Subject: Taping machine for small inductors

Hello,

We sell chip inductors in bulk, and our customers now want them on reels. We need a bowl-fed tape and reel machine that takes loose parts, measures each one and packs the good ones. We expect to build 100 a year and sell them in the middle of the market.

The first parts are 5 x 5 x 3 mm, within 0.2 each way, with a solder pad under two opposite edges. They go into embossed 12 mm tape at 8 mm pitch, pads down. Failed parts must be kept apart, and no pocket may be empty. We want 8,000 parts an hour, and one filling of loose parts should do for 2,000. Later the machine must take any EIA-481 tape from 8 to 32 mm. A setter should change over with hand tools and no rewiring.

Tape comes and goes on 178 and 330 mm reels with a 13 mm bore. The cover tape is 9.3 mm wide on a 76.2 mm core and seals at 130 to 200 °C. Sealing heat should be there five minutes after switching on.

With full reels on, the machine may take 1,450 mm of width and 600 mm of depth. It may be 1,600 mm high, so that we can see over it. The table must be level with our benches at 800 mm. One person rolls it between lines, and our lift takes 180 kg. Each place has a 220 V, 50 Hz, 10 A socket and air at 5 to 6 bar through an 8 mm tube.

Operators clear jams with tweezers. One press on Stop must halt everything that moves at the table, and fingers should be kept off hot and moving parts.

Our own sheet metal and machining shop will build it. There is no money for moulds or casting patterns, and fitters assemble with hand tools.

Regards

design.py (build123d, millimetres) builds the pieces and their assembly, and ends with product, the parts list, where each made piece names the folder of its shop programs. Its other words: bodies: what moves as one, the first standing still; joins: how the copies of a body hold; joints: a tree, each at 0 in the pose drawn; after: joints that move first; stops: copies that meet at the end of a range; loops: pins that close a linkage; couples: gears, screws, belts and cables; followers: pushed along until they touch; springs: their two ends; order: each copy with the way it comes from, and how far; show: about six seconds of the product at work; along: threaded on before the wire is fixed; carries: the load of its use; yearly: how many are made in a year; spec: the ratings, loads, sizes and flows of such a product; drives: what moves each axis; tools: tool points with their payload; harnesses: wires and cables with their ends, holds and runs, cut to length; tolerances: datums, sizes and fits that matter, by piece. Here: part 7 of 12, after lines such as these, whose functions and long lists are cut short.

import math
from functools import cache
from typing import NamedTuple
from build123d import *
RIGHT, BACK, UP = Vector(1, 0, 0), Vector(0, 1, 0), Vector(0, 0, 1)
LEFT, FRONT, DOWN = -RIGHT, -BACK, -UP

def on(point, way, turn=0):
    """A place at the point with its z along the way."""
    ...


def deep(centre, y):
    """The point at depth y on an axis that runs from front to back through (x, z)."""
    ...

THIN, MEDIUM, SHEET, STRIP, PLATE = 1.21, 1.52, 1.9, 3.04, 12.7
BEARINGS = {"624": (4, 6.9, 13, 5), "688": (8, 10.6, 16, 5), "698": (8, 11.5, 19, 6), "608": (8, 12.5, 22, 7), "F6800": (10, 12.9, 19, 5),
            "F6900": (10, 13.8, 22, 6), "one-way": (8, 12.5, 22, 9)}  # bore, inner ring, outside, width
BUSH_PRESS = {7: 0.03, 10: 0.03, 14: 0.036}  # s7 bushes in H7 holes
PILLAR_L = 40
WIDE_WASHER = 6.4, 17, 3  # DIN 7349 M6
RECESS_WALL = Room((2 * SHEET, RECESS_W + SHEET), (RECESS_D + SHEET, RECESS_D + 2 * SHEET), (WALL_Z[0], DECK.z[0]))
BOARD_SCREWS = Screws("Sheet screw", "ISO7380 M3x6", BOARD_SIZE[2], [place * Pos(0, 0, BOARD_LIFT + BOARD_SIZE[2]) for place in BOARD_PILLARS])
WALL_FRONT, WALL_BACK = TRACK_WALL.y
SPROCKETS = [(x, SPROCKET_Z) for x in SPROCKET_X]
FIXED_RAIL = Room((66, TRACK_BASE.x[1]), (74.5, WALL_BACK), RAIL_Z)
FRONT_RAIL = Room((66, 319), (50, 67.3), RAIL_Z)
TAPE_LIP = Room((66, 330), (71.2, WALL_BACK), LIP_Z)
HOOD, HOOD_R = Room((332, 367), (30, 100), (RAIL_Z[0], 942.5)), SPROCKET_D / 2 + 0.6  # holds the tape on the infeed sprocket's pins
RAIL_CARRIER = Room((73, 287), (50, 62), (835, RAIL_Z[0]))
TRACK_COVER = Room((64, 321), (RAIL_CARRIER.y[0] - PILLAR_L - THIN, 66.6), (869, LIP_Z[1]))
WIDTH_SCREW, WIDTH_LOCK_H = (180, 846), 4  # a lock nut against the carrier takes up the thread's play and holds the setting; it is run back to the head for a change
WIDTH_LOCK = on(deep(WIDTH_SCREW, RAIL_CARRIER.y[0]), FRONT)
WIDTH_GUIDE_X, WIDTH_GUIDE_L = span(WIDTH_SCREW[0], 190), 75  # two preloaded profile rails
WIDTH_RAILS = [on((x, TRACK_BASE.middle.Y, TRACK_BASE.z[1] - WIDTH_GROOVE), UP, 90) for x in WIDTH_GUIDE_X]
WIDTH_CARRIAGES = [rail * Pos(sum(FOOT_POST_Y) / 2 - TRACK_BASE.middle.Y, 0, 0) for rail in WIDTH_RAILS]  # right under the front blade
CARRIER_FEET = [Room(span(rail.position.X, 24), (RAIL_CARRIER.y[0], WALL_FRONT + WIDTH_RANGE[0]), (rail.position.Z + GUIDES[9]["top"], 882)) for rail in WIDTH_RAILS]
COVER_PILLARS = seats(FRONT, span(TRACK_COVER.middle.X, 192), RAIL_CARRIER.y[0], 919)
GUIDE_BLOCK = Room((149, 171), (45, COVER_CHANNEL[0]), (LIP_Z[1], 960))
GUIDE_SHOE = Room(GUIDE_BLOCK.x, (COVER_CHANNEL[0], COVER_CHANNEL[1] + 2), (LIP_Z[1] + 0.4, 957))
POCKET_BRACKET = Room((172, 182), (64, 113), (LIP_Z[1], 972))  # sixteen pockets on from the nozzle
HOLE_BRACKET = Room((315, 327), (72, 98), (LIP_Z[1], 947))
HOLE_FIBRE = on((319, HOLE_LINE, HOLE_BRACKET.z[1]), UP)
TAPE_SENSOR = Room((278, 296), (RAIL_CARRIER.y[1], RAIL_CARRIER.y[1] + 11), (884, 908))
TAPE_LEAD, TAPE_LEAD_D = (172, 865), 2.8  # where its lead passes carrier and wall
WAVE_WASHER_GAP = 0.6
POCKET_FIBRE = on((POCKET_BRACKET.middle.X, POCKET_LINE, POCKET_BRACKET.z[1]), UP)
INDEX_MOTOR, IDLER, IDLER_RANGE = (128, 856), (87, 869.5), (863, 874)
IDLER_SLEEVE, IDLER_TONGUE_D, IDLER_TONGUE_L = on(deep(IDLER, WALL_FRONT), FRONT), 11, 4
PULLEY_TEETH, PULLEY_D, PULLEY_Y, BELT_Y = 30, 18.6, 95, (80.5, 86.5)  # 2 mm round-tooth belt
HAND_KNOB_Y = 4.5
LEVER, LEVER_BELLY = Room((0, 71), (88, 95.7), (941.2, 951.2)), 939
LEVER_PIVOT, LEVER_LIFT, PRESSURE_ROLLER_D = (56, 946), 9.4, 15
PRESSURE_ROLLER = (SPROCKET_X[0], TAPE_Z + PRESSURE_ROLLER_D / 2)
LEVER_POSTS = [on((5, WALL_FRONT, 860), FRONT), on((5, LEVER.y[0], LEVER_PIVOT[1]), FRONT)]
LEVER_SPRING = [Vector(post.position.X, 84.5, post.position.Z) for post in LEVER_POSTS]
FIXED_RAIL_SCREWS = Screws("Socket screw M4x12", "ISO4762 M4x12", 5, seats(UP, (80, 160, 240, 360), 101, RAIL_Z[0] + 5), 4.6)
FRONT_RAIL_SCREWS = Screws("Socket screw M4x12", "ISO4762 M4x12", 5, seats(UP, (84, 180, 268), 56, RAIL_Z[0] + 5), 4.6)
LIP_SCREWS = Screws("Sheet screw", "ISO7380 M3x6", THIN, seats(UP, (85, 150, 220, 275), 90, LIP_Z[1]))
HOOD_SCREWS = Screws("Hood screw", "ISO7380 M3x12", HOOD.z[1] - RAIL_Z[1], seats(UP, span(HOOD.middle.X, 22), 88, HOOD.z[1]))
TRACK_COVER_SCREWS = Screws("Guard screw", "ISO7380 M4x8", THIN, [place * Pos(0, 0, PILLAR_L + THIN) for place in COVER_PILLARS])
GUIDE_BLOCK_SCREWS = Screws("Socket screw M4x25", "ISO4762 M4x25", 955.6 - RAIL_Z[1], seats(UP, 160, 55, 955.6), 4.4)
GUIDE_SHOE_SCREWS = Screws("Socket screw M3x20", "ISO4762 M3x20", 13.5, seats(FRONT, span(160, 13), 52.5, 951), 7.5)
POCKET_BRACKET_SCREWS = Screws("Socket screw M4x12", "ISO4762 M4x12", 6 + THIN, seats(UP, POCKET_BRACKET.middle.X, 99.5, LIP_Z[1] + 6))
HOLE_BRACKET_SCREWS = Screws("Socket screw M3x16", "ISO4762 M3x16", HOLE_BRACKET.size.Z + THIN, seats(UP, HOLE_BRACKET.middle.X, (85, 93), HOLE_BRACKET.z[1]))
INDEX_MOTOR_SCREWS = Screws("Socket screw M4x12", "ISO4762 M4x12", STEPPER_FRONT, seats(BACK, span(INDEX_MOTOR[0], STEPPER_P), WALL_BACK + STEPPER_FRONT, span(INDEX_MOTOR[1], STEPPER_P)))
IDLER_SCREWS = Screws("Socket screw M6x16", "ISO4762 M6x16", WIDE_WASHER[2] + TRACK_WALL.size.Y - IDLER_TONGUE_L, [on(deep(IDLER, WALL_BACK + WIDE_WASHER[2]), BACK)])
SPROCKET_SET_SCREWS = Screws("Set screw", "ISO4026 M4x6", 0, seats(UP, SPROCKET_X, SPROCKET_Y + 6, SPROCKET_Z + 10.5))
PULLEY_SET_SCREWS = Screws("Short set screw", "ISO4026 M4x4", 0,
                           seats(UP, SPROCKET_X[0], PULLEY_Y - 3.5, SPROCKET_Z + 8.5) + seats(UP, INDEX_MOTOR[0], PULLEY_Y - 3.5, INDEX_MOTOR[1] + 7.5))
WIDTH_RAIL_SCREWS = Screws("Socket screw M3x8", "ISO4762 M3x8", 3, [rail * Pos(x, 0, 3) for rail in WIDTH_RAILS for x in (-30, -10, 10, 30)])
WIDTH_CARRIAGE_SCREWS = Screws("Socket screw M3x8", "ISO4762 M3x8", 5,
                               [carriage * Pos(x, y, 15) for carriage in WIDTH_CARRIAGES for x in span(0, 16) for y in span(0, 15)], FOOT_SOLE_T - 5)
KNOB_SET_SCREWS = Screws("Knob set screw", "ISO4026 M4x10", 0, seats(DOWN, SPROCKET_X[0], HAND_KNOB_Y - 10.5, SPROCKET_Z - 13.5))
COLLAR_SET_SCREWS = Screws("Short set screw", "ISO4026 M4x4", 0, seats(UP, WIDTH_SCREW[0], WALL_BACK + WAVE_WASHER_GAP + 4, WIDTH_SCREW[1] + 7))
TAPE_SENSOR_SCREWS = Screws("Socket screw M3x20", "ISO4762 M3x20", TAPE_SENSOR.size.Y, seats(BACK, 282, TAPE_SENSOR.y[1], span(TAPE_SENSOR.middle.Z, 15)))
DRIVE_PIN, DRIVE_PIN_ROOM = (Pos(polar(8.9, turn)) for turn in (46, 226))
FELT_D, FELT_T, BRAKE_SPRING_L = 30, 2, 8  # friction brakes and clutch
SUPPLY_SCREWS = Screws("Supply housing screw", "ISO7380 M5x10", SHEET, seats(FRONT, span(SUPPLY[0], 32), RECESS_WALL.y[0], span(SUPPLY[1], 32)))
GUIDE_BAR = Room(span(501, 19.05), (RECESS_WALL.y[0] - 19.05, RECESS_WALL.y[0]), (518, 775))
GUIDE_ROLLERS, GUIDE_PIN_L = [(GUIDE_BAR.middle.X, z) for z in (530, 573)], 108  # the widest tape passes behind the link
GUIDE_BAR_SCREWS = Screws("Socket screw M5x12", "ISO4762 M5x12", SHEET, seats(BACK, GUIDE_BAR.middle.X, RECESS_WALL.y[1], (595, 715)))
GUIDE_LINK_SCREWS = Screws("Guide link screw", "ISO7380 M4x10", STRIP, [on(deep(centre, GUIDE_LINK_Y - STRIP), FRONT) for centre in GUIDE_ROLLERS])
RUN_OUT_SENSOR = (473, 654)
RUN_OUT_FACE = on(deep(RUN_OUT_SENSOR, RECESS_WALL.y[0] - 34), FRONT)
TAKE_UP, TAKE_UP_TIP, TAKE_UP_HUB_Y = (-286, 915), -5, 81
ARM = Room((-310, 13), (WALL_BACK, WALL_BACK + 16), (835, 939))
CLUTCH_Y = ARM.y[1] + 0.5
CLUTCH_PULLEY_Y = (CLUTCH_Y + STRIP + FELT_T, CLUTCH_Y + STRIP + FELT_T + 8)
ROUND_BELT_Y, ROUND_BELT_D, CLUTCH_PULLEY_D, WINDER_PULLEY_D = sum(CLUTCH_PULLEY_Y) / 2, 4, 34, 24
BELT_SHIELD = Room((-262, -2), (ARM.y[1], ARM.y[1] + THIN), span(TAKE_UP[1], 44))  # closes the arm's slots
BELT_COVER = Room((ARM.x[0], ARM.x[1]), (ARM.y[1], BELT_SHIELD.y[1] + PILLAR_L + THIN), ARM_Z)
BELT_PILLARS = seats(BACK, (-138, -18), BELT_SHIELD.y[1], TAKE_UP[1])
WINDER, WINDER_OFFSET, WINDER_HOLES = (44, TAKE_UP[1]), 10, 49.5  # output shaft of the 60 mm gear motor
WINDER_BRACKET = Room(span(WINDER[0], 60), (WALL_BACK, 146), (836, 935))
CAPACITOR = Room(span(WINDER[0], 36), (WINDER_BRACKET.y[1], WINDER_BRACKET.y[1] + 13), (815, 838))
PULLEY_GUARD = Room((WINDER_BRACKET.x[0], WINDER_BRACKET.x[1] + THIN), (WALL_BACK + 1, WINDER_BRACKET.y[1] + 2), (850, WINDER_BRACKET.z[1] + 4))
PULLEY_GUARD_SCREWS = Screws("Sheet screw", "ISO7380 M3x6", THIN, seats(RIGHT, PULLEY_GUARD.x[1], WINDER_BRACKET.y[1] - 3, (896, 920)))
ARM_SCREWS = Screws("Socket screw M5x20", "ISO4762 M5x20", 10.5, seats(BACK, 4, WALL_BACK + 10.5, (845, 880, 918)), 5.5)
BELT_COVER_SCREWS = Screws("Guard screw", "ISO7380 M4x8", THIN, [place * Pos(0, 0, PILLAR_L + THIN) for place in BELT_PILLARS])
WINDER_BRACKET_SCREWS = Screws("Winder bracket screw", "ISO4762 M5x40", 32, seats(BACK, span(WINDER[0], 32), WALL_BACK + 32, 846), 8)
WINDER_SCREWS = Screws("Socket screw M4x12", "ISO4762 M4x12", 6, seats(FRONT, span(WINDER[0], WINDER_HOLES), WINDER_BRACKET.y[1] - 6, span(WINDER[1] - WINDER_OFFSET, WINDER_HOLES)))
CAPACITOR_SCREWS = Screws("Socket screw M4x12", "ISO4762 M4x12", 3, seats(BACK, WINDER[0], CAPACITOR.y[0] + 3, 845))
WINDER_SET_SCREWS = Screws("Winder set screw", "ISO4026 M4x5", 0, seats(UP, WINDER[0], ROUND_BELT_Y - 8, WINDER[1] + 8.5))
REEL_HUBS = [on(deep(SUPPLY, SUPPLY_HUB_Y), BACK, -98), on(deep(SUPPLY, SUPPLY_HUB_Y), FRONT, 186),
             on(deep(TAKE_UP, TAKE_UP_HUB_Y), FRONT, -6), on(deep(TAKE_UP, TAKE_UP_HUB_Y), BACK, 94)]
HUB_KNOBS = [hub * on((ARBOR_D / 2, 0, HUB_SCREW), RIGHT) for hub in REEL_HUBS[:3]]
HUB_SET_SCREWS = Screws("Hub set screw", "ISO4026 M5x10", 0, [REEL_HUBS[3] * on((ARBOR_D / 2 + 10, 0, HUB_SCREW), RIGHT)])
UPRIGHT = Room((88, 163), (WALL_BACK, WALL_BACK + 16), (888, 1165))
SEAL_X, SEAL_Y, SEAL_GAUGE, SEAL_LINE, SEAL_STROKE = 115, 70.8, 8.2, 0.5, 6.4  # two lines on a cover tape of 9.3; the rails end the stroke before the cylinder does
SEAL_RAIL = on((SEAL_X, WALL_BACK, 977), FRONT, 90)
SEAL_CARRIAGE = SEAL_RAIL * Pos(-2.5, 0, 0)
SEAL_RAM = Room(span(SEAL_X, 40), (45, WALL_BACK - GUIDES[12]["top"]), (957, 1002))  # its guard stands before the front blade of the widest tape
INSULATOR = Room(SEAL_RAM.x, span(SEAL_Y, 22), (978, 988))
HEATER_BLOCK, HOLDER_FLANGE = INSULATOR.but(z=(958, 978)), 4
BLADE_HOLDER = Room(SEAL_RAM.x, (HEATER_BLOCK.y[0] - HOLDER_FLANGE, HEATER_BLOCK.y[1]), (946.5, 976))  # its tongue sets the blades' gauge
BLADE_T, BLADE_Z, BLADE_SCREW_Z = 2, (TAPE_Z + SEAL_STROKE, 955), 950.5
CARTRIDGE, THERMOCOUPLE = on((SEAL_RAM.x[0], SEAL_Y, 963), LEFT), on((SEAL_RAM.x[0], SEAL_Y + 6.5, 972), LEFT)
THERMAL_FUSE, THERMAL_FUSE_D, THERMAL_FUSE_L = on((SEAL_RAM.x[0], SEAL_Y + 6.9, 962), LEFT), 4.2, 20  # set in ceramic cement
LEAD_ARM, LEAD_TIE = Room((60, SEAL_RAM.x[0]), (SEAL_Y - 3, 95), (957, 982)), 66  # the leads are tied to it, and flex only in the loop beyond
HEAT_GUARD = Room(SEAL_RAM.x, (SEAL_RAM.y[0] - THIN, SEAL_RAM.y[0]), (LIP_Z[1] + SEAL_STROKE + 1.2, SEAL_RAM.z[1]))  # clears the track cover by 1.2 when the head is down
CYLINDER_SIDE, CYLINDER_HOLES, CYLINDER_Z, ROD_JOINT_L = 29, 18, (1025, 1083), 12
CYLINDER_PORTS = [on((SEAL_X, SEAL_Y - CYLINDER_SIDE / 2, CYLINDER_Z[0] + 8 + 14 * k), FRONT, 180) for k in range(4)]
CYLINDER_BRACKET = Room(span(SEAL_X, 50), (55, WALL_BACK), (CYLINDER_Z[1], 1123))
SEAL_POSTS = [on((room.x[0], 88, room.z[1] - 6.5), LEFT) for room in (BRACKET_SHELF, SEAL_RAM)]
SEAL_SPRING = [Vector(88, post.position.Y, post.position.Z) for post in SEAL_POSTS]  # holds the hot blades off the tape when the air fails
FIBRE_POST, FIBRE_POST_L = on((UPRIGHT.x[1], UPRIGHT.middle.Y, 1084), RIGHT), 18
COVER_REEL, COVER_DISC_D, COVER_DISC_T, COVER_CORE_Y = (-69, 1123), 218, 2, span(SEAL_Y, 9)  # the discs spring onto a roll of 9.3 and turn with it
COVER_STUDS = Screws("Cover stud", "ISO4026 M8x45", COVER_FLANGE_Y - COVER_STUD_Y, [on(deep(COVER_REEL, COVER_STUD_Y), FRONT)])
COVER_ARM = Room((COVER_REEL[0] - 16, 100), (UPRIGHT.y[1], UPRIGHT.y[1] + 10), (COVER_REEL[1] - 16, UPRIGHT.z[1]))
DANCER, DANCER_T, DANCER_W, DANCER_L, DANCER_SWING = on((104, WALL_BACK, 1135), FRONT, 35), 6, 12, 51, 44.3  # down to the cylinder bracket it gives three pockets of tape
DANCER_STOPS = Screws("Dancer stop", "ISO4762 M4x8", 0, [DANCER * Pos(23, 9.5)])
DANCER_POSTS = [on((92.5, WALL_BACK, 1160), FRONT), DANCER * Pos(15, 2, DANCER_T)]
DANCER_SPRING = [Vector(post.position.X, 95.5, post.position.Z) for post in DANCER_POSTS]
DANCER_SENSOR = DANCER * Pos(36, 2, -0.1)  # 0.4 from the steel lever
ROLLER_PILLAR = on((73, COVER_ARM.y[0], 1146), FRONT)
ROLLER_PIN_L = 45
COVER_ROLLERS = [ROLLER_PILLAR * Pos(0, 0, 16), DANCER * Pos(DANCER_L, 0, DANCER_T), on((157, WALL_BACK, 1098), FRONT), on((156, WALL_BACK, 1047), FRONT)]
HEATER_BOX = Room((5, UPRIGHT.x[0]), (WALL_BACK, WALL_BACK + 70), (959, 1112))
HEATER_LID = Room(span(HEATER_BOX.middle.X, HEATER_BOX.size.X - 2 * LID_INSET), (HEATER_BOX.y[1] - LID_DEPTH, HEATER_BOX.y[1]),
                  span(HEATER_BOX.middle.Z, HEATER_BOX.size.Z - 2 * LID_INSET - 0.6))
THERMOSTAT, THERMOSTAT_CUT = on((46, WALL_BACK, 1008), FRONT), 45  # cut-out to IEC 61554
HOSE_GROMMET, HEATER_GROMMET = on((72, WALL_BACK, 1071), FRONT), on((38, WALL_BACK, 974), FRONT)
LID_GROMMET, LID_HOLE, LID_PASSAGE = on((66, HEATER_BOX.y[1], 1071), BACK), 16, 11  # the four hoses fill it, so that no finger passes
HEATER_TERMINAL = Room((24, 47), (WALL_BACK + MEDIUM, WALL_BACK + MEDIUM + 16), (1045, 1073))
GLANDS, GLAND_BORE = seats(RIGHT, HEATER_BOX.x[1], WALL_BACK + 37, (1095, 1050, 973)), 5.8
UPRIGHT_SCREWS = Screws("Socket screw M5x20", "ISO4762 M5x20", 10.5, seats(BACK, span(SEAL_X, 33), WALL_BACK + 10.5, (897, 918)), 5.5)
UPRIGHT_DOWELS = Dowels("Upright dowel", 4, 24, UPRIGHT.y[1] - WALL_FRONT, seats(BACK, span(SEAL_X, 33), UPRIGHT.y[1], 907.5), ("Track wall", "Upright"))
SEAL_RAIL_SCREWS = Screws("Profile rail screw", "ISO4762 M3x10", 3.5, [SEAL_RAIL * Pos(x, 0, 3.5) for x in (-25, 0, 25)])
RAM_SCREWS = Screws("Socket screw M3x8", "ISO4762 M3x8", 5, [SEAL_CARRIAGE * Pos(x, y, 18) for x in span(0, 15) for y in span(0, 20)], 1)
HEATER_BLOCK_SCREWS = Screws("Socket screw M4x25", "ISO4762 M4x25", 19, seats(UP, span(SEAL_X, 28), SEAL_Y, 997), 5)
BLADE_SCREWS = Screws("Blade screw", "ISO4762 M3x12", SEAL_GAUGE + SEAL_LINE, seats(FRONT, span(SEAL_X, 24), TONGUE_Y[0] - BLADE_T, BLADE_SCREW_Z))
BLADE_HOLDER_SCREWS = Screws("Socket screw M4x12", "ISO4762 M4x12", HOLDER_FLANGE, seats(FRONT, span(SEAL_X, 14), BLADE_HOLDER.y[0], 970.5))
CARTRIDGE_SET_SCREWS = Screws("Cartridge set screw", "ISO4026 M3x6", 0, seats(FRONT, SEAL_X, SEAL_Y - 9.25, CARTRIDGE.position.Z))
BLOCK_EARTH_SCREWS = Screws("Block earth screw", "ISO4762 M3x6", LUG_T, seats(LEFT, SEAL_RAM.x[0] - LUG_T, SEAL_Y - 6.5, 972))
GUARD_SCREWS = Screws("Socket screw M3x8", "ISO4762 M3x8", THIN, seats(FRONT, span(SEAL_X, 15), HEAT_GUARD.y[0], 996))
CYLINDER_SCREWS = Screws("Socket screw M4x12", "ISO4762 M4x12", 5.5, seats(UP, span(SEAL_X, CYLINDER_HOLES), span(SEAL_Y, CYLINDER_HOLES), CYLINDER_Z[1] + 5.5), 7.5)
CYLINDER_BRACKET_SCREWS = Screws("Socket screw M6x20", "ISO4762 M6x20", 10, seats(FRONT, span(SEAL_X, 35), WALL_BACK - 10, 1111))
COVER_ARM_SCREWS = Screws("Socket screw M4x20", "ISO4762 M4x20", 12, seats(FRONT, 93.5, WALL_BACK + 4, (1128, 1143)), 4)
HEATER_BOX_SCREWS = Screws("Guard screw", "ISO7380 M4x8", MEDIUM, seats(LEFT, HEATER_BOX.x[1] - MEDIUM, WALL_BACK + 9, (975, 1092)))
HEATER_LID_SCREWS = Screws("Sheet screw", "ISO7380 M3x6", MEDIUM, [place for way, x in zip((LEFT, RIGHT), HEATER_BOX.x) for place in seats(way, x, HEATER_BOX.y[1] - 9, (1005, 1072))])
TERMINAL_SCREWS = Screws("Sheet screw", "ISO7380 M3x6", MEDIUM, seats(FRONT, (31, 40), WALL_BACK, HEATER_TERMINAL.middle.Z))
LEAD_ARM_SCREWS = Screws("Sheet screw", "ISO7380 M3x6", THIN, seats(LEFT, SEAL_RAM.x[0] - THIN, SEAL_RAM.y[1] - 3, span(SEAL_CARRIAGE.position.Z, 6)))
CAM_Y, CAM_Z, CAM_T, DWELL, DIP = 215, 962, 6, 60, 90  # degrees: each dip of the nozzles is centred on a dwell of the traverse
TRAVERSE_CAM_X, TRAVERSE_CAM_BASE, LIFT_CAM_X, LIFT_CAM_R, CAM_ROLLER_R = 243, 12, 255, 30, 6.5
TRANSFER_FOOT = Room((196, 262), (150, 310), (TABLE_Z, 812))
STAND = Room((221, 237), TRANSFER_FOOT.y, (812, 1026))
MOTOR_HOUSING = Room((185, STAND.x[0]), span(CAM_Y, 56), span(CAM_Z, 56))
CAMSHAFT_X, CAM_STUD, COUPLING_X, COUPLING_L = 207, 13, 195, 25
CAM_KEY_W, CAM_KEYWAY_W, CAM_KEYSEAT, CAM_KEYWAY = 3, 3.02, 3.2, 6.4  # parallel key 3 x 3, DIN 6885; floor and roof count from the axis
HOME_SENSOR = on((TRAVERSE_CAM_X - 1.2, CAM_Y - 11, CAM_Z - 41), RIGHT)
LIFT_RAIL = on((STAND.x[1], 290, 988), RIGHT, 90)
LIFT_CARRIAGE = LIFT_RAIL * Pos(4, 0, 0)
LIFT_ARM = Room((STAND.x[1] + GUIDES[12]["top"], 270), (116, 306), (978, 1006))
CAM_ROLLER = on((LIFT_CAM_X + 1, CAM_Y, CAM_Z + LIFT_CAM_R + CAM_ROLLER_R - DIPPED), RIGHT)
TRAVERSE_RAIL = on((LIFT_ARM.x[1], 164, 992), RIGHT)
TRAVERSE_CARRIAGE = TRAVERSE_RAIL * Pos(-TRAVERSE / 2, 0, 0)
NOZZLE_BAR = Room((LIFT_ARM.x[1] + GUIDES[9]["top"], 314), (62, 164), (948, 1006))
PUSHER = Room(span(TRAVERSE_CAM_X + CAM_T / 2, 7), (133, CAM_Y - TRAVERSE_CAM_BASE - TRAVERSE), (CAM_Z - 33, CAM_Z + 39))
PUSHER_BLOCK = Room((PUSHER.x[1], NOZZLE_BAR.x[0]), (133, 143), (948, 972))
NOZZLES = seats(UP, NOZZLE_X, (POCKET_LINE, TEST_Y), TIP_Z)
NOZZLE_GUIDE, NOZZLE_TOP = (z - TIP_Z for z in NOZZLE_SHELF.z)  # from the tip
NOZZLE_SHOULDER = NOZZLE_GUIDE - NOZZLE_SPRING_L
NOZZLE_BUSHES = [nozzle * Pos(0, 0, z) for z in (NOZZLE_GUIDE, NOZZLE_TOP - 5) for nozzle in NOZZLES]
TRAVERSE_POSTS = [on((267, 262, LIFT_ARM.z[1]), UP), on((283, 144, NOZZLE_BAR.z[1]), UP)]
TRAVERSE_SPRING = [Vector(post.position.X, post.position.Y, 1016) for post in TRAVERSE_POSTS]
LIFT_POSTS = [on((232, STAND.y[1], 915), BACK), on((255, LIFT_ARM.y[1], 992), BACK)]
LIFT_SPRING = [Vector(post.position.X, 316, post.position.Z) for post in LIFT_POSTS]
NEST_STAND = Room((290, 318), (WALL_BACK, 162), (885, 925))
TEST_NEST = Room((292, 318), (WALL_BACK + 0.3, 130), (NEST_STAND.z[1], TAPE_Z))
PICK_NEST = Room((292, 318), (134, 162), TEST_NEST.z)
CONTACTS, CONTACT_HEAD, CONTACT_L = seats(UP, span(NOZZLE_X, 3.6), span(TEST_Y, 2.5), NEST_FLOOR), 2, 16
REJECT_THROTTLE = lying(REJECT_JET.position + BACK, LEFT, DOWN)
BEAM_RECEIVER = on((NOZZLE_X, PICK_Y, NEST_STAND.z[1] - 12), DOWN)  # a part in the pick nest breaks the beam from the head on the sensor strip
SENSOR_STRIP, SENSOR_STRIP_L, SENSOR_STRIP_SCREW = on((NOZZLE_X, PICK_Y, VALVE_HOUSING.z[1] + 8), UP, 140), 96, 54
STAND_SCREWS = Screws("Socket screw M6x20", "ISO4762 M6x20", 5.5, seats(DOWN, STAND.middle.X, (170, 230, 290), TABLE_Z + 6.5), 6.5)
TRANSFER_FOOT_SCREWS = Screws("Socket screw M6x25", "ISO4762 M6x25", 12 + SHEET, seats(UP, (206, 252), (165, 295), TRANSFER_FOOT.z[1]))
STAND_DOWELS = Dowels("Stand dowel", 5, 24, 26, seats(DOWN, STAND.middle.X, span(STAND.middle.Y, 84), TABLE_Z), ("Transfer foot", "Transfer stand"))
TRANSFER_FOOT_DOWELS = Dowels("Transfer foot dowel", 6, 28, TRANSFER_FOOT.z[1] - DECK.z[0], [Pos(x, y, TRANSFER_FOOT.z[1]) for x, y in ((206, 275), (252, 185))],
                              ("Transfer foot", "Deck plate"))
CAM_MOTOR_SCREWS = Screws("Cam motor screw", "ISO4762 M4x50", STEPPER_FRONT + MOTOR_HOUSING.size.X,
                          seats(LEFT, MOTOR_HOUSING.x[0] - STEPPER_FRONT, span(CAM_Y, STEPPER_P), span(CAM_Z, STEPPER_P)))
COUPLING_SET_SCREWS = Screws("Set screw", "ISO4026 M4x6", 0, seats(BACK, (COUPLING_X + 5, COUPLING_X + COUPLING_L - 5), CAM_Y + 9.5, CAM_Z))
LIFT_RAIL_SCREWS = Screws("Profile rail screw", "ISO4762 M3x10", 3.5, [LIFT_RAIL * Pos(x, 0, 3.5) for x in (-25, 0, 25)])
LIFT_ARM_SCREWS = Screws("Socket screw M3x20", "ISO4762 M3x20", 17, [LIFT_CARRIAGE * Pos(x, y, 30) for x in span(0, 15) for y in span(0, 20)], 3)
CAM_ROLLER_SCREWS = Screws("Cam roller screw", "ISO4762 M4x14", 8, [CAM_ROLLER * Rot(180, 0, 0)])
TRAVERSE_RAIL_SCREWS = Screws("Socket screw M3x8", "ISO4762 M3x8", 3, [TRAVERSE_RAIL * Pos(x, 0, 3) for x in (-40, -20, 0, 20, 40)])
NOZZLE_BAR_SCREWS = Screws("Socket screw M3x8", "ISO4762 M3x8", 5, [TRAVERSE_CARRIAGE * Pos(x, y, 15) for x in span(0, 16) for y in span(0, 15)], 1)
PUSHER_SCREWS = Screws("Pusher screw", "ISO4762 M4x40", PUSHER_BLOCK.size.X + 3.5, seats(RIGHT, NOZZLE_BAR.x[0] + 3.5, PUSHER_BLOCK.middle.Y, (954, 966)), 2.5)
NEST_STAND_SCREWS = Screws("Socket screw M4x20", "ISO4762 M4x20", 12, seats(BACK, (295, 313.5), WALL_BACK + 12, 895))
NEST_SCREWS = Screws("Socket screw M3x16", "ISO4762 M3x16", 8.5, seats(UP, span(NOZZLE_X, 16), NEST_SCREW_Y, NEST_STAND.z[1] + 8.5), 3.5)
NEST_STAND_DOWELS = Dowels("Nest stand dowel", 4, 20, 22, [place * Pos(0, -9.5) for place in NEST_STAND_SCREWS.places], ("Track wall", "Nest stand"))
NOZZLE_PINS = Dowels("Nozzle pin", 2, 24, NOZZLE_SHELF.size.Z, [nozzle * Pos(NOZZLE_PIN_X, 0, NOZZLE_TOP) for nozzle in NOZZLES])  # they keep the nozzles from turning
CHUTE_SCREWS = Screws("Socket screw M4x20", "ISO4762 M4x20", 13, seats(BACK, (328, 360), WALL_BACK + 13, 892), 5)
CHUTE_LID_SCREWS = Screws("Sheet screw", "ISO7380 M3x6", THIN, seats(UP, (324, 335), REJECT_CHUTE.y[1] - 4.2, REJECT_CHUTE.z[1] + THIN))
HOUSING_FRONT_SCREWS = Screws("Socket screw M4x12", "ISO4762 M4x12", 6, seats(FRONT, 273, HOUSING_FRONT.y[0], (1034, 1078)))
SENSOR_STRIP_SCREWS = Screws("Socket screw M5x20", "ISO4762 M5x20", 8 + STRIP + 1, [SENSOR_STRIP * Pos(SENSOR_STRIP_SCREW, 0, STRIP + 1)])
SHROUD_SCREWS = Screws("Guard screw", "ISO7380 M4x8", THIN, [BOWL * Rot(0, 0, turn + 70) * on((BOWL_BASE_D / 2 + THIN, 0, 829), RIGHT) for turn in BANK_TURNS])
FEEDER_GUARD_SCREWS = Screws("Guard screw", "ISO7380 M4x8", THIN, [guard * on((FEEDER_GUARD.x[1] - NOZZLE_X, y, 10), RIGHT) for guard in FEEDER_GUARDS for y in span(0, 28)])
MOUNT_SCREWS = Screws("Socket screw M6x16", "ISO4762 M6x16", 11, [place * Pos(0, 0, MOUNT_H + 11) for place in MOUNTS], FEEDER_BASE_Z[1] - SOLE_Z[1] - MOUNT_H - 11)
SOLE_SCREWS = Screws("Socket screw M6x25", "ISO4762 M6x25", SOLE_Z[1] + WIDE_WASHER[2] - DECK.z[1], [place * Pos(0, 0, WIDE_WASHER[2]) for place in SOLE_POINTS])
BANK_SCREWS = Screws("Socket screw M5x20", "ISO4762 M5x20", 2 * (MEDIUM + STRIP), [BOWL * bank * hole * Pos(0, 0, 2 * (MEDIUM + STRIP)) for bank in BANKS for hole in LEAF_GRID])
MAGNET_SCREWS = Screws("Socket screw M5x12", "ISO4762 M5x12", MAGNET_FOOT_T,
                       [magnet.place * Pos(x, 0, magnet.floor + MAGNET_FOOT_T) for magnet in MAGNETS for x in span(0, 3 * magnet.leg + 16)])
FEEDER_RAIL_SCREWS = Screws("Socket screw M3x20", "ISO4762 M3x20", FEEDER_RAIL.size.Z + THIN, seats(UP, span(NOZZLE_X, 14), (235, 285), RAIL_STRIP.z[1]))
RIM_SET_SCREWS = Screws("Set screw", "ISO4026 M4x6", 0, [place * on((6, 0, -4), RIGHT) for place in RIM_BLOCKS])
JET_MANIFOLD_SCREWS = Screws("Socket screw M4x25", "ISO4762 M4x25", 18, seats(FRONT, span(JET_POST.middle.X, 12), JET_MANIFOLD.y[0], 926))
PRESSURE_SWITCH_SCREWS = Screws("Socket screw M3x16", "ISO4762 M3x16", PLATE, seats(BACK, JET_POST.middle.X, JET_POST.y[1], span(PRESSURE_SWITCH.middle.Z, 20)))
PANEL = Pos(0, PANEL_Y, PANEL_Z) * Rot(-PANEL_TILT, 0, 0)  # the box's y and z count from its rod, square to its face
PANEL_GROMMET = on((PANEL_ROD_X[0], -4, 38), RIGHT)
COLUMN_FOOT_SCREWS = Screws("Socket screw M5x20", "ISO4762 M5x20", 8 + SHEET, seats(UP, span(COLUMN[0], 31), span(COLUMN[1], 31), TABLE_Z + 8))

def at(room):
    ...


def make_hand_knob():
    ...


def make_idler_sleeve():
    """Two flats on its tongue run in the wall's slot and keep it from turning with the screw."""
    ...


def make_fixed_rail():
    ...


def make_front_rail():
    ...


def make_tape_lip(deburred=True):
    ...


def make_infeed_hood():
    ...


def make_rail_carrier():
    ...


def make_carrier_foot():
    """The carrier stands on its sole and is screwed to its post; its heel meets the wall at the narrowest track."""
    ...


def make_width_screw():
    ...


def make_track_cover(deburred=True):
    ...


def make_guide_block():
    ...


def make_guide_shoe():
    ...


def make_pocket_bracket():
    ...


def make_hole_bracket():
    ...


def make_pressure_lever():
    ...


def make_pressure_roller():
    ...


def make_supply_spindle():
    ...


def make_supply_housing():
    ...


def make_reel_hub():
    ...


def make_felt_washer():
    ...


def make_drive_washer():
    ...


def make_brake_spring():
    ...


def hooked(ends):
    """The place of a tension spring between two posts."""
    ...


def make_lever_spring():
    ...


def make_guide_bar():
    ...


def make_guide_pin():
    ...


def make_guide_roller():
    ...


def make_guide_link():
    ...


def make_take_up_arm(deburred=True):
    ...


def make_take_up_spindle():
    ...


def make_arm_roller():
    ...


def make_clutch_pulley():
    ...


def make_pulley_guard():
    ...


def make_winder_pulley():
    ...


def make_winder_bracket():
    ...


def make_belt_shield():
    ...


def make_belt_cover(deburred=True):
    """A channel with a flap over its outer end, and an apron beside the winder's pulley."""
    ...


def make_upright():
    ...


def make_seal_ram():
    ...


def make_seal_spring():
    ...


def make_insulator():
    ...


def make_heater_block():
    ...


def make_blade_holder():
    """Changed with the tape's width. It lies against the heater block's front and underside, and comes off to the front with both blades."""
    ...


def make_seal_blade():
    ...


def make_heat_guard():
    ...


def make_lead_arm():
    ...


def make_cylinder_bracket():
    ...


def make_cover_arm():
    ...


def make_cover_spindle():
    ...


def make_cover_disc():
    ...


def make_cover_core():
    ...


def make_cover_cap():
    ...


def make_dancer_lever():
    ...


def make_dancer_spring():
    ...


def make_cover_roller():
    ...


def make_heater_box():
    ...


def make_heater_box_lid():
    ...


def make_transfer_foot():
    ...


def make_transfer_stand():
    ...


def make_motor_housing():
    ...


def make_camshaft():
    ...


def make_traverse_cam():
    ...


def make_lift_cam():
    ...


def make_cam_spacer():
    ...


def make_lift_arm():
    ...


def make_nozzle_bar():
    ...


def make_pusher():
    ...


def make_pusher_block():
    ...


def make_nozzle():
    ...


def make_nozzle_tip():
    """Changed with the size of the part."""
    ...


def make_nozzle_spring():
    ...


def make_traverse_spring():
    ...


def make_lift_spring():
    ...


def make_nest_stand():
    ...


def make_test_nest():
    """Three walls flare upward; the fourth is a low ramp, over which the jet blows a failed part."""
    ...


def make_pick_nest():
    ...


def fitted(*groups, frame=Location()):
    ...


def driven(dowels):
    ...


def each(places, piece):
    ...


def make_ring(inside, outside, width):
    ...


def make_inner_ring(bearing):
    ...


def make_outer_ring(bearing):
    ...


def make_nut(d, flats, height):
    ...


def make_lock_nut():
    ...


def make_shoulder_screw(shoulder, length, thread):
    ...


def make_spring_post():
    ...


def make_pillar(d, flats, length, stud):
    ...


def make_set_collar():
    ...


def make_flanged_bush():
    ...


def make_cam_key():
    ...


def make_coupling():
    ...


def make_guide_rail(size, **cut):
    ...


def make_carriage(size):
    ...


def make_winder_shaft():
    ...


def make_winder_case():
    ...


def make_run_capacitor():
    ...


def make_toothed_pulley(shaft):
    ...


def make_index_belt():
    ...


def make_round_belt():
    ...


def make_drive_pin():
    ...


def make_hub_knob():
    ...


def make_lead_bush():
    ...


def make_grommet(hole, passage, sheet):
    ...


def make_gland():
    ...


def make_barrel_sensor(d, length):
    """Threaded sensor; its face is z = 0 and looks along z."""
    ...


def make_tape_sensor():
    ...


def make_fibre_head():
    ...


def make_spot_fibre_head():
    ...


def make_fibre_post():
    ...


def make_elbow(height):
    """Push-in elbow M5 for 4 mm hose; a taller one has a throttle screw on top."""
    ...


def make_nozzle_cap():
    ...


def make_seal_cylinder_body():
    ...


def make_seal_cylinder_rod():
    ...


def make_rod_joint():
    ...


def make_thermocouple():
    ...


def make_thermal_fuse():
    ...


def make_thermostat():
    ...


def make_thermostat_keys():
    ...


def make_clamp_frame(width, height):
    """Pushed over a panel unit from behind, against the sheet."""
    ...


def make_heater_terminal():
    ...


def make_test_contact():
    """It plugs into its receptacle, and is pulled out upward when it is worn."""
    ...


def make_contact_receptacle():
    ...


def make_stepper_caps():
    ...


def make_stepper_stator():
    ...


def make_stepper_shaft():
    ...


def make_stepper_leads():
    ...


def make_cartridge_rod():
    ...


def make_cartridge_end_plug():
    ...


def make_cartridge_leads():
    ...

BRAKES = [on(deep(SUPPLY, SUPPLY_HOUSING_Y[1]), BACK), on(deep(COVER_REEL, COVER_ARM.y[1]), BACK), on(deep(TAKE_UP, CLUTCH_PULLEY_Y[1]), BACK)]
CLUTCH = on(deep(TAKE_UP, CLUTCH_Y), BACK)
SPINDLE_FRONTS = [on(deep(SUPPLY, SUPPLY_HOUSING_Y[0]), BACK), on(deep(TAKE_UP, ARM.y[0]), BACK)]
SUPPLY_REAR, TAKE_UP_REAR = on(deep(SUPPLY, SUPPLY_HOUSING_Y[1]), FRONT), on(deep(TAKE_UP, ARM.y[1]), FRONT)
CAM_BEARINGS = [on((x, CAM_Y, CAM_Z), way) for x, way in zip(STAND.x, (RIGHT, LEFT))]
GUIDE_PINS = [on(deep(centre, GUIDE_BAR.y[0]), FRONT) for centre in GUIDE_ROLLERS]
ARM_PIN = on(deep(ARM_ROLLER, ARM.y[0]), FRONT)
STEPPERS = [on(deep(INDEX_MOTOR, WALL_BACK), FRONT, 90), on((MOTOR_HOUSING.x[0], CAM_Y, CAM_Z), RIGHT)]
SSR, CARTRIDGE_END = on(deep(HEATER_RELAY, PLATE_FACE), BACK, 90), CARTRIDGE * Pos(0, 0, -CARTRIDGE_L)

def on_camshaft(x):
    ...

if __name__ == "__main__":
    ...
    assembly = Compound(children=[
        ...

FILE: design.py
        *fitted(SPROCKET_SET_SCREWS, COUPLING_SET_SCREWS, RIM_SET_SCREWS),  # Set screw
        on(deep(SPROCKETS[0], PULLEY_Y), FRONT) * make_toothed_pulley(10),  # Sprocket pulley-1
        on(deep(INDEX_MOTOR, PULLEY_Y), FRONT) * make_toothed_pulley(8),  # Motor pulley-1
        *fitted(PULLEY_SET_SCREWS, COLLAR_SET_SCREWS),  # Short set screw
        *each(STEPPERS, make_stepper_caps()),  # Stepper motor caps
        *each(STEPPERS, make_stepper_stator()),  # Stepper motor stator
        *each(STEPPERS, make_stepper_leads()),  # Stepper motor leads
        *each([motor * Rot(0, 0, -90) for motor in STEPPERS], make_stepper_shaft()),  # Stepper motor shaft
        *fitted(FIXED_RAIL_SCREWS, FRONT_RAIL_SCREWS, POCKET_BRACKET_SCREWS, INDEX_MOTOR_SCREWS, WINDER_SCREWS, CAPACITOR_SCREWS, BLADE_HOLDER_SCREWS, CYLINDER_SCREWS, HOUSING_FRONT_SCREWS),  # Socket screw M4x12
        IDLER_SLEEVE * make_idler_sleeve(),  # Idler sleeve-1
        on(deep(IDLER, BELT_Y[1]), FRONT) * make_inner_ring("698"),  # Idler inner-1
        on(deep(IDLER, BELT_Y[1]), FRONT) * make_outer_ring("698"),  # Idler outer-1
        *fitted(IDLER_SCREWS, MOUNT_SCREWS),  # Socket screw M6x16
        on(deep(INDEX_MOTOR, BELT_Y[1]), FRONT) * make_index_belt(),  # Index belt-1
        on(deep(SPROCKETS[0], HAND_KNOB_Y), FRONT) * make_hand_knob(),  # Hand knob-1
        *fitted(KNOB_SET_SCREWS),  # Knob set screw
        at(FIXED_RAIL) * make_fixed_rail(),  # Fixed rail-1
        at(TAPE_LIP) * make_tape_lip(),  # Tape lip-1
        *fitted(BOARD_SCREWS, LIP_SCREWS, PULLEY_GUARD_SCREWS, HEATER_LID_SCREWS, TERMINAL_SCREWS, LEAD_ARM_SCREWS, CHUTE_LID_SCREWS),  # Sheet screw
        at(HOOD) * make_infeed_hood(),  # Infeed hood-1
        *fitted(HOOD_SCREWS),  # Hood screw
        *each(WIDTH_RAILS, make_guide_rail(9, length=WIDTH_GUIDE_L)),  # Width rail
        *each(WIDTH_CARRIAGES, make_carriage(9)),  # Width carriage
        *each([place * Pos(0, 0, -WIDE_WASHER[2]) for place in IDLER_SCREWS.places + SOLE_SCREWS.places], make_ring(*WIDE_WASHER)),  # Wide washer
        *each(map(at, CARRIER_FEET), make_carrier_foot()),  # Carrier foot
        WIDTH_LOCK * make_nut(8, 13, WIDTH_LOCK_H),  # Width lock nut-1
        on(deep(WIDTH_SCREW, WALL_FRONT), FRONT) * make_width_screw(),  # Width screw-1
        on(deep(WIDTH_SCREW, WALL_BACK), BACK) * make_ring(6.4, 12, 0.5),  # Wave washer-1
        on(deep(WIDTH_SCREW, WALL_BACK + WAVE_WASHER_GAP), BACK) * make_set_collar(),  # Set collar-1
        at(RAIL_CARRIER) * make_rail_carrier(),  # Rail carrier-1
        at(TAPE_SENSOR) * make_tape_sensor(),  # Tape sensor-1
        *fitted(GUIDE_SHOE_SCREWS, TAPE_SENSOR_SCREWS, LIFT_ARM_SCREWS, FEEDER_RAIL_SCREWS),  # Socket screw M3x20
        on(deep(TAPE_LEAD, RAIL_CARRIER.y[0]), FRONT) * make_lead_bush(),  # Lead bush-1
        at(FRONT_RAIL) * make_front_rail(),  # Front rail-1
        *each(COVER_PILLARS + BELT_PILLARS, make_pillar(4, 7, PILLAR_L, 6)),  # Cover pillar
        at(TRACK_COVER) * make_track_cover(),  # Track cover-1
        *fitted(TRACK_COVER_SCREWS, BELT_COVER_SCREWS, HEATER_BOX_SCREWS, SHROUD_SCREWS, FEEDER_GUARD_SCREWS),  # Guard screw
        at(GUIDE_BLOCK) * make_guide_block(),  # Guide block-1
        *fitted(GUIDE_BLOCK_SCREWS, HEATER_BLOCK_SCREWS, JET_MANIFOLD_SCREWS),  # Socket screw M4x25
        at(GUIDE_SHOE) * make_guide_shoe(),  # Guide shoe-1
        at(POCKET_BRACKET) * make_pocket_bracket(),  # Pocket bracket-1
        POCKET_FIBRE * make_fibre_head(),  # Fibre head-1
        at(HOLE_BRACKET) * make_hole_bracket(),  # Hole bracket-1
        HOLE_FIBRE * make_spot_fibre_head(),  # Hole fibre head-1
        *each([SENSOR_STRIP * Pos(0, 0, STRIP), BEAM_RECEIVER], make_fibre_head()),  # Beam head
        at(LEVER) * make_pressure_lever(),  # Pressure lever-1
        on(deep(LEVER_PIVOT, WALL_FRONT), FRONT) * make_shoulder_screw(6, 8, 5),  # Lever pivot-1
        on(deep(PRESSURE_ROLLER, LEVER.y[0]), FRONT) * make_pressure_roller(),  # Pressure roller-1
        on(deep(PRESSURE_ROLLER, LEVER.y[0]), FRONT) * make_shoulder_screw(6, 16, 5),  # Pressure roller pin-1
        *each(LEVER_POSTS + DANCER_POSTS + LIFT_POSTS + TRAVERSE_POSTS + SEAL_POSTS, make_spring_post()),  # Spring post
        hooked(LEVER_SPRING) * make_lever_spring(),  # Lever spring-1

        SPINDLE_FRONTS[0] * make_supply_housing(),  # Supply housing-1
        *fitted(SUPPLY_SCREWS),  # Supply housing screw
        SPINDLE_FRONTS[0] * make_supply_spindle(),  # Supply spindle-1
        *each(SPINDLE_FRONTS, make_outer_ring("F6800")),  # Spindle bearing outer
        *each(SPINDLE_FRONTS, make_inner_ring("F6800")),  # Spindle bearing inner
        SUPPLY_REAR * make_outer_ring("608"),  # Supply bearing outer-1
        SUPPLY_REAR * make_inner_ring("608"),  # Supply bearing inner-1
        *each(BRAKES + [CLUTCH * Pos(0, 0, STRIP)], make_felt_washer()),  # Felt washer
        *each([brake * Pos(0, 0, FELT_T) for brake in BRAKES] + [CLUTCH], make_drive_washer()),  # Drive washer
        *each([brake * Pos(0, 0, FELT_T + STRIP) for brake in BRAKES], make_brake_spring()),  # Brake spring
        *each([brake * Pos(0, 0, FELT_T + STRIP + BRAKE_SPRING_L) for brake in BRAKES], make_lock_nut()),  # Brake nut
        *each(REEL_HUBS, make_reel_hub()),  # Reel hub
        *each(HUB_KNOBS, make_hub_knob()),  # Hub knob
        *each([hub * DRIVE_PIN for hub in REEL_HUBS[::3]], make_drive_pin()),  # Drive pin
        *fitted(HUB_SET_SCREWS),  # Hub set screw
        at(GUIDE_BAR) * make_guide_bar(),  # Guide bar-1
        *fitted(GUIDE_BAR_SCREWS, MAGNET_SCREWS),  # Socket screw M5x12
        *each(GUIDE_PINS, make_guide_pin()),  # Guide pin
        *each(GUIDE_PINS, make_guide_roller()),  # Guide roller
        GUIDE_PINS[0] * Pos(0, 0, GUIDE_PIN_L) * make_guide_link(),  # Guide link-1
        *fitted(GUIDE_LINK_SCREWS),  # Guide link screw
        RUN_OUT_FACE * make_barrel_sensor(12, 44),  # Run-out sensor-1
        *each([on(deep(RUN_OUT_SENSOR, y), way) for y, way in zip(RECESS_WALL.y, (FRONT, BACK))], make_nut(12, 17, 4)),  # Sensor nut
        at(ARM) * make_take_up_arm(),  # Take-up arm-1
        *fitted(ARM_SCREWS, UPRIGHT_SCREWS, SENSOR_STRIP_SCREWS, BANK_SCREWS, COLUMN_FOOT_SCREWS),  # Socket screw M5x20
        SPINDLE_FRONTS[1] * make_take_up_spindle(),  # Take-up spindle-1
        TAKE_UP_REAR * make_outer_ring("one-way"),  # One-way bearing outer-1
        TAKE_UP_REAR * make_inner_ring("one-way"),  # One-way bearing inner-1
        on(deep(TAKE_UP, ARM.y[1]), BACK) * make_ring(8.05, 12, CLUTCH_Y - ARM.y[1]),  # Clutch shim-1
        on(deep(TAKE_UP, ROUND_BELT_Y), BACK) * make_clutch_pulley(),  # Clutch pulley-1
        CLUTCH * Pos(0, 0, STRIP) * make_ring(8, 11.97, 10.5),  # Clutch sleeve-1
        on(deep(TAKE_UP, CLUTCH_PULLEY_Y[0]), BACK) * make_ring(12.02, 14 + BUSH_PRESS[14], 8),  # Clutch bush-1
        on(deep(TAKE_UP, ROUND_BELT_Y), BACK) * make_round_belt(),  # Round belt-1
        on(deep(WINDER, ROUND_BELT_Y), BACK) * make_winder_pulley(),  # Winder pulley-1
        *fitted(WINDER_SET_SCREWS),  # Winder set screw
        at(WINDER_BRACKET) * make_winder_bracket(),  # Winder bracket-1
        *fitted(WINDER_BRACKET_SCREWS),  # Winder bracket screw
        on(deep(WINDER, WINDER_BRACKET.y[1]), FRONT) * make_winder_case(),  # Winder motor case-1
        on(deep(WINDER, WINDER_BRACKET.y[1]), FRONT) * make_winder_shaft(),  # Winder motor shaft-1
        at(PULLEY_GUARD) * make_pulley_guard(),  # Pulley guard-1
        at(CAPACITOR) * make_run_capacitor(),  # Run capacitor-1
        at(BELT_COVER) * make_belt_cover(),  # Belt cover-1
        at(BELT_SHIELD) * make_belt_shield(),  # Belt shield-1
        ARM_PIN * make_arm_roller(),  # Arm roller-1

        at(UPRIGHT) * make_upright(),  # Upright-1
        *driven(UPRIGHT_DOWELS),  # Upright dowel
        SEAL_RAIL * make_guide_rail(12),  # Seal rail-1
        *fitted(SEAL_RAIL_SCREWS, LIFT_RAIL_SCREWS),  # Profile rail screw
        SEAL_CARRIAGE * make_carriage(12),  # Seal carriage-1
        at(SEAL_RAM) * make_seal_ram(),  # Seal ram-1
        *fitted(WIDTH_RAIL_SCREWS, WIDTH_CARRIAGE_SCREWS, RAM_SCREWS, GUARD_SCREWS, TRAVERSE_RAIL_SCREWS, NOZZLE_BAR_SCREWS),  # Socket screw M3x8
        at(INSULATOR) * make_insulator(),  # Insulator-1
        at(HEATER_BLOCK) * make_heater_block(),  # Heater block-1
        at(BLADE_HOLDER) * make_blade_holder(),  # Blade holder-1
        *each([on((SEAL_X, SEAL_Y, BLADE_Z[0]), UP, turn) for turn in (0, 180)], make_seal_blade()),  # Seal blade
        *fitted(BLADE_SCREWS),  # Blade screw
        *each([place * on((0, 0, -BLADE_SCREWS.grip), DOWN) for place in BLADE_SCREWS.places], make_nut(3, 5.5, 2.4)),  # Blade nut
        CARTRIDGE_END * make_cartridge_rod(),  # Cartridge heater-1
        CARTRIDGE_END * make_cartridge_end_plug(),  # Cartridge heater plug-1
        CARTRIDGE_END * make_cartridge_leads(),  # Cartridge heater leads-1
        *fitted(BLOCK_EARTH_SCREWS),  # Block earth screw
        *fitted(CARTRIDGE_SET_SCREWS),  # Cartridge set screw
        THERMOCOUPLE * make_thermocouple(),  # Thermocouple-1
        THERMAL_FUSE * make_thermal_fuse(),  # Thermal fuse-1
        at(LEAD_ARM) * make_lead_arm(),  # Lead arm-1
        at(HEAT_GUARD) * make_heat_guard(),  # Heat guard-1
        Pos(SEAL_X, SEAL_Y, SEAL_RAM.z[1]) * make_rod_joint(),  # Rod joint-1
        Pos(SEAL_X, SEAL_Y, CYLINDER_Z[0]) * make_seal_cylinder_body(),  # Seal cylinder body-1
        Pos(SEAL_X, SEAL_Y, CYLINDER_Z[0]) * make_seal_cylinder_rod(),  # Seal cylinder rod-1
        *each([*CYLINDER_PORTS, REJECT_THROTTLE], make_elbow(24)),  # Throttle
        at(CYLINDER_BRACKET) * make_cylinder_bracket(),  # Cylinder bracket-1
        *fitted(CYLINDER_BRACKET_SCREWS, STAND_SCREWS),  # Socket screw M6x20
        at(COVER_ARM) * make_cover_arm(),  # Cover arm-1
        *fitted(COVER_ARM_SCREWS, NEST_STAND_SCREWS, CHUTE_SCREWS),  # Socket screw M4x20
        on(deep(COVER_REEL, COVER_ARM.y[0]), BACK) * make_flanged_bush(),  # Cover bush-1
        on(deep(COVER_REEL, COVER_ARM.y[0]), BACK) * make_cover_spindle(),  # Cover spindle-1
        *each([on(deep(COVER_REEL, y), way) for y, way in zip(COVER_CORE_Y, (FRONT, BACK))], make_cover_disc()),  # Cover disc
        on(deep(COVER_REEL, COVER_CORE_Y[0]), BACK) * make_cover_core(),  # Cover core-1
        on(deep(COVER_REEL, COVER_CORE_Y[0] - COVER_DISC_T), FRONT) * make_cover_cap(),  # Cover cap-1
        *fitted(COVER_STUDS),  # Cover stud
        DANCER * make_dancer_lever(),  # Dancer lever-1
        DANCER * make_shoulder_screw(6, DANCER_T, 5),  # Dancer pivot-1
        *fitted(DANCER_STOPS),  # Dancer stop
        hooked(DANCER_SPRING) * make_dancer_spring(),  # Dancer spring-1
        hooked(SEAL_SPRING) * make_seal_spring(),  # Seal spring-1
        FIBRE_POST * make_fibre_post(),  # Fibre post-1
        DANCER_SENSOR * make_barrel_sensor(5, 24),  # Dancer sensor-1
        on((DANCER_SENSOR.position.X, UPRIGHT.y[1], DANCER_SENSOR.position.Z), BACK) * make_nut(5, 7, 2.5),  # Dancer sensor nut-1
        ROLLER_PILLAR * make_pillar(5, 10, 16, 8),  # Roller pillar-1
        *each(COVER_ROLLERS, make_cover_roller()),  # Cover roller
        *each(COVER_ROLLERS + [ARM_PIN], make_shoulder_screw(6, ROLLER_PIN_L, 5)),  # Roller pin

        at(HEATER_BOX) * make_heater_box(),  # Heater box-1
        *each(GLANDS, make_gland()),  # Cable gland
        *each([gland * Pos(0, 0, -MEDIUM - 4) for gland in GLANDS], make_nut(12, 17, 4)),  # Gland nut
        at(HEATER_LID) * make_heater_box_lid(),  # Heater box lid-1
        THERMOSTAT * make_thermostat(),  # Temperature controller-1
        THERMOSTAT * make_thermostat_keys(),  # Temperature controller keys-1
        THERMOSTAT * make_clamp_frame(THERMOSTAT_CUT, THERMOSTAT_CUT),  # Temperature controller clamp-1
        at(HEATER_TERMINAL) * make_heater_terminal(),  # Heater terminal-1
        *each([HOSE_GROMMET, PANEL * PANEL_GROMMET], make_grommet(20, 15, MEDIUM)),  # Box grommet
        HEATER_GROMMET * make_grommet(12, 8, MEDIUM),  # Heater grommet-1
        LID_GROMMET * make_grommet(LID_HOLE, LID_PASSAGE, MEDIUM),  # Lid grommet-1

        at(TRANSFER_FOOT) * make_transfer_foot(),  # Transfer foot-1
        *fitted(TRANSFER_FOOT_SCREWS, SOLE_SCREWS),  # Socket screw M6x25
        *driven(TRANSFER_FOOT_DOWELS),  # Transfer foot dowel
        at(STAND) * make_transfer_stand(),  # Transfer stand-1
        *driven(STAND_DOWELS),  # Stand dowel
        *each(CAM_BEARINGS, make_outer_ring("F6900")),  # Cam bearing outer
        *each(CAM_BEARINGS, make_inner_ring("F6900")),  # Cam bearing inner
        CAM_BEARINGS[0] * Pos(0, 0, BEARINGS["F6900"][3]) * make_ring(10.1, 13.5, STAND.size.X - 2 * BEARINGS["F6900"][3]),  # Cam bearing spacer-1
        on_camshaft(CAMSHAFT_X) * make_camshaft(),  # Camshaft-1
        on_camshaft(COUPLING_X + COUPLING_L) * make_ring(10.05, 13.5, 1),  # Camshaft shim-1
        on_camshaft(COUPLING_X) * make_coupling(),  # Coupling-1
        at(MOTOR_HOUSING) * make_motor_housing(),  # Motor housing-1
        *fitted(CAM_MOTOR_SCREWS),  # Cam motor screw
        on_camshaft(TRAVERSE_CAM_X) * Pos(CAM_KEYSEAT, 0, 0.5) * make_cam_key(),  # Cam key-1
        on_camshaft(TRAVERSE_CAM_X) * make_traverse_cam(),  # Traverse cam-1
        on_camshaft(TRAVERSE_CAM_X + CAM_T) * make_cam_spacer(),  # Cam spacer-1
        on_camshaft(LIFT_CAM_X) * make_lift_cam(),  # Lift cam-1
        on_camshaft(LIFT_CAM_X + CAM_T) * make_ring(8.4, 16, 1.6),  # Cam washer-1
        on_camshaft(LIFT_CAM_X + CAM_T + 1.6) * make_lock_nut(),  # Cam nut-1
        HOME_SENSOR * make_barrel_sensor(8, 34),  # Home sensor-1
        *each([on((x, HOME_SENSOR.position.Y, HOME_SENSOR.position.Z), way) for x, way in zip(STAND.x, (LEFT, RIGHT))], make_nut(8, 13, 4)),  # Home sensor nut
        LIFT_RAIL * make_guide_rail(12),  # Lift rail-1
        LIFT_CARRIAGE * make_carriage(12),  # Lift carriage-1
        at(LIFT_ARM) * make_lift_arm(),  # Lift arm-1
        CAM_ROLLER * make_outer_ring("624"),  # Cam roller outer-1
        CAM_ROLLER * make_inner_ring("624"),  # Cam roller inner-1
        CAM_ROLLER * Pos(0, 0, BEARINGS["624"][3]) * make_ring(4.1, 6.5, 3),  # Cam roller spacer-1
        *fitted(CAM_ROLLER_SCREWS),  # Cam roller screw
        TRAVERSE_RAIL * make_guide_rail(9),  # Traverse rail-1
        TRAVERSE_CARRIAGE * make_carriage(9),  # Traverse carriage-1
        at(NOZZLE_BAR) * make_nozzle_bar(),  # Nozzle bar-1
        at(PUSHER) * make_pusher(),  # Pusher-1
        at(PUSHER_BLOCK) * make_pusher_block(),  # Pusher block-1
        *fitted(PUSHER_SCREWS),  # Pusher screw
        *each(NOZZLES, make_nozzle()),  # Nozzle
        *each(NOZZLES, make_nozzle_tip()),  # Nozzle tip
        *each([nozzle * Pos(0, 0, NOZZLE_SHOULDER) for nozzle in NOZZLES], make_nozzle_spring()),  # Nozzle spring
        *each([nozzle * Pos(0, 0, NOZZLE_TOP) for nozzle in NOZZLES], make_nozzle_cap()),  # Nozzle cap
        *driven(NOZZLE_PINS),  # Nozzle pin
        *each(NOZZLE_BUSHES, make_ring(5, 7 + BUSH_PRESS[7], 5)),  # Nozzle bush
        hooked(TRAVERSE_SPRING) * make_traverse_spring(),  # Traverse spring-1
        hooked(LIFT_SPRING) * make_lift_spring(),  # Lift spring-1
        at(NEST_STAND) * make_nest_stand(),  # Nest stand-1
        *driven(NEST_STAND_DOWELS),  # Nest stand dowel
        at(TEST_NEST) * make_test_nest(),  # Test nest-1
        *each(CONTACTS, make_test_contact()),  # Test contact
        *each(CONTACTS, make_contact_receptacle()),  # Contact receptacle
        at(PICK_NEST) * make_pick_nest(),  # Pick nest-1
        *fitted(HOLE_BRACKET_SCREWS, NEST_SCREWS, PRESSURE_SWITCH_SCREWS),  # Socket screw M3x16
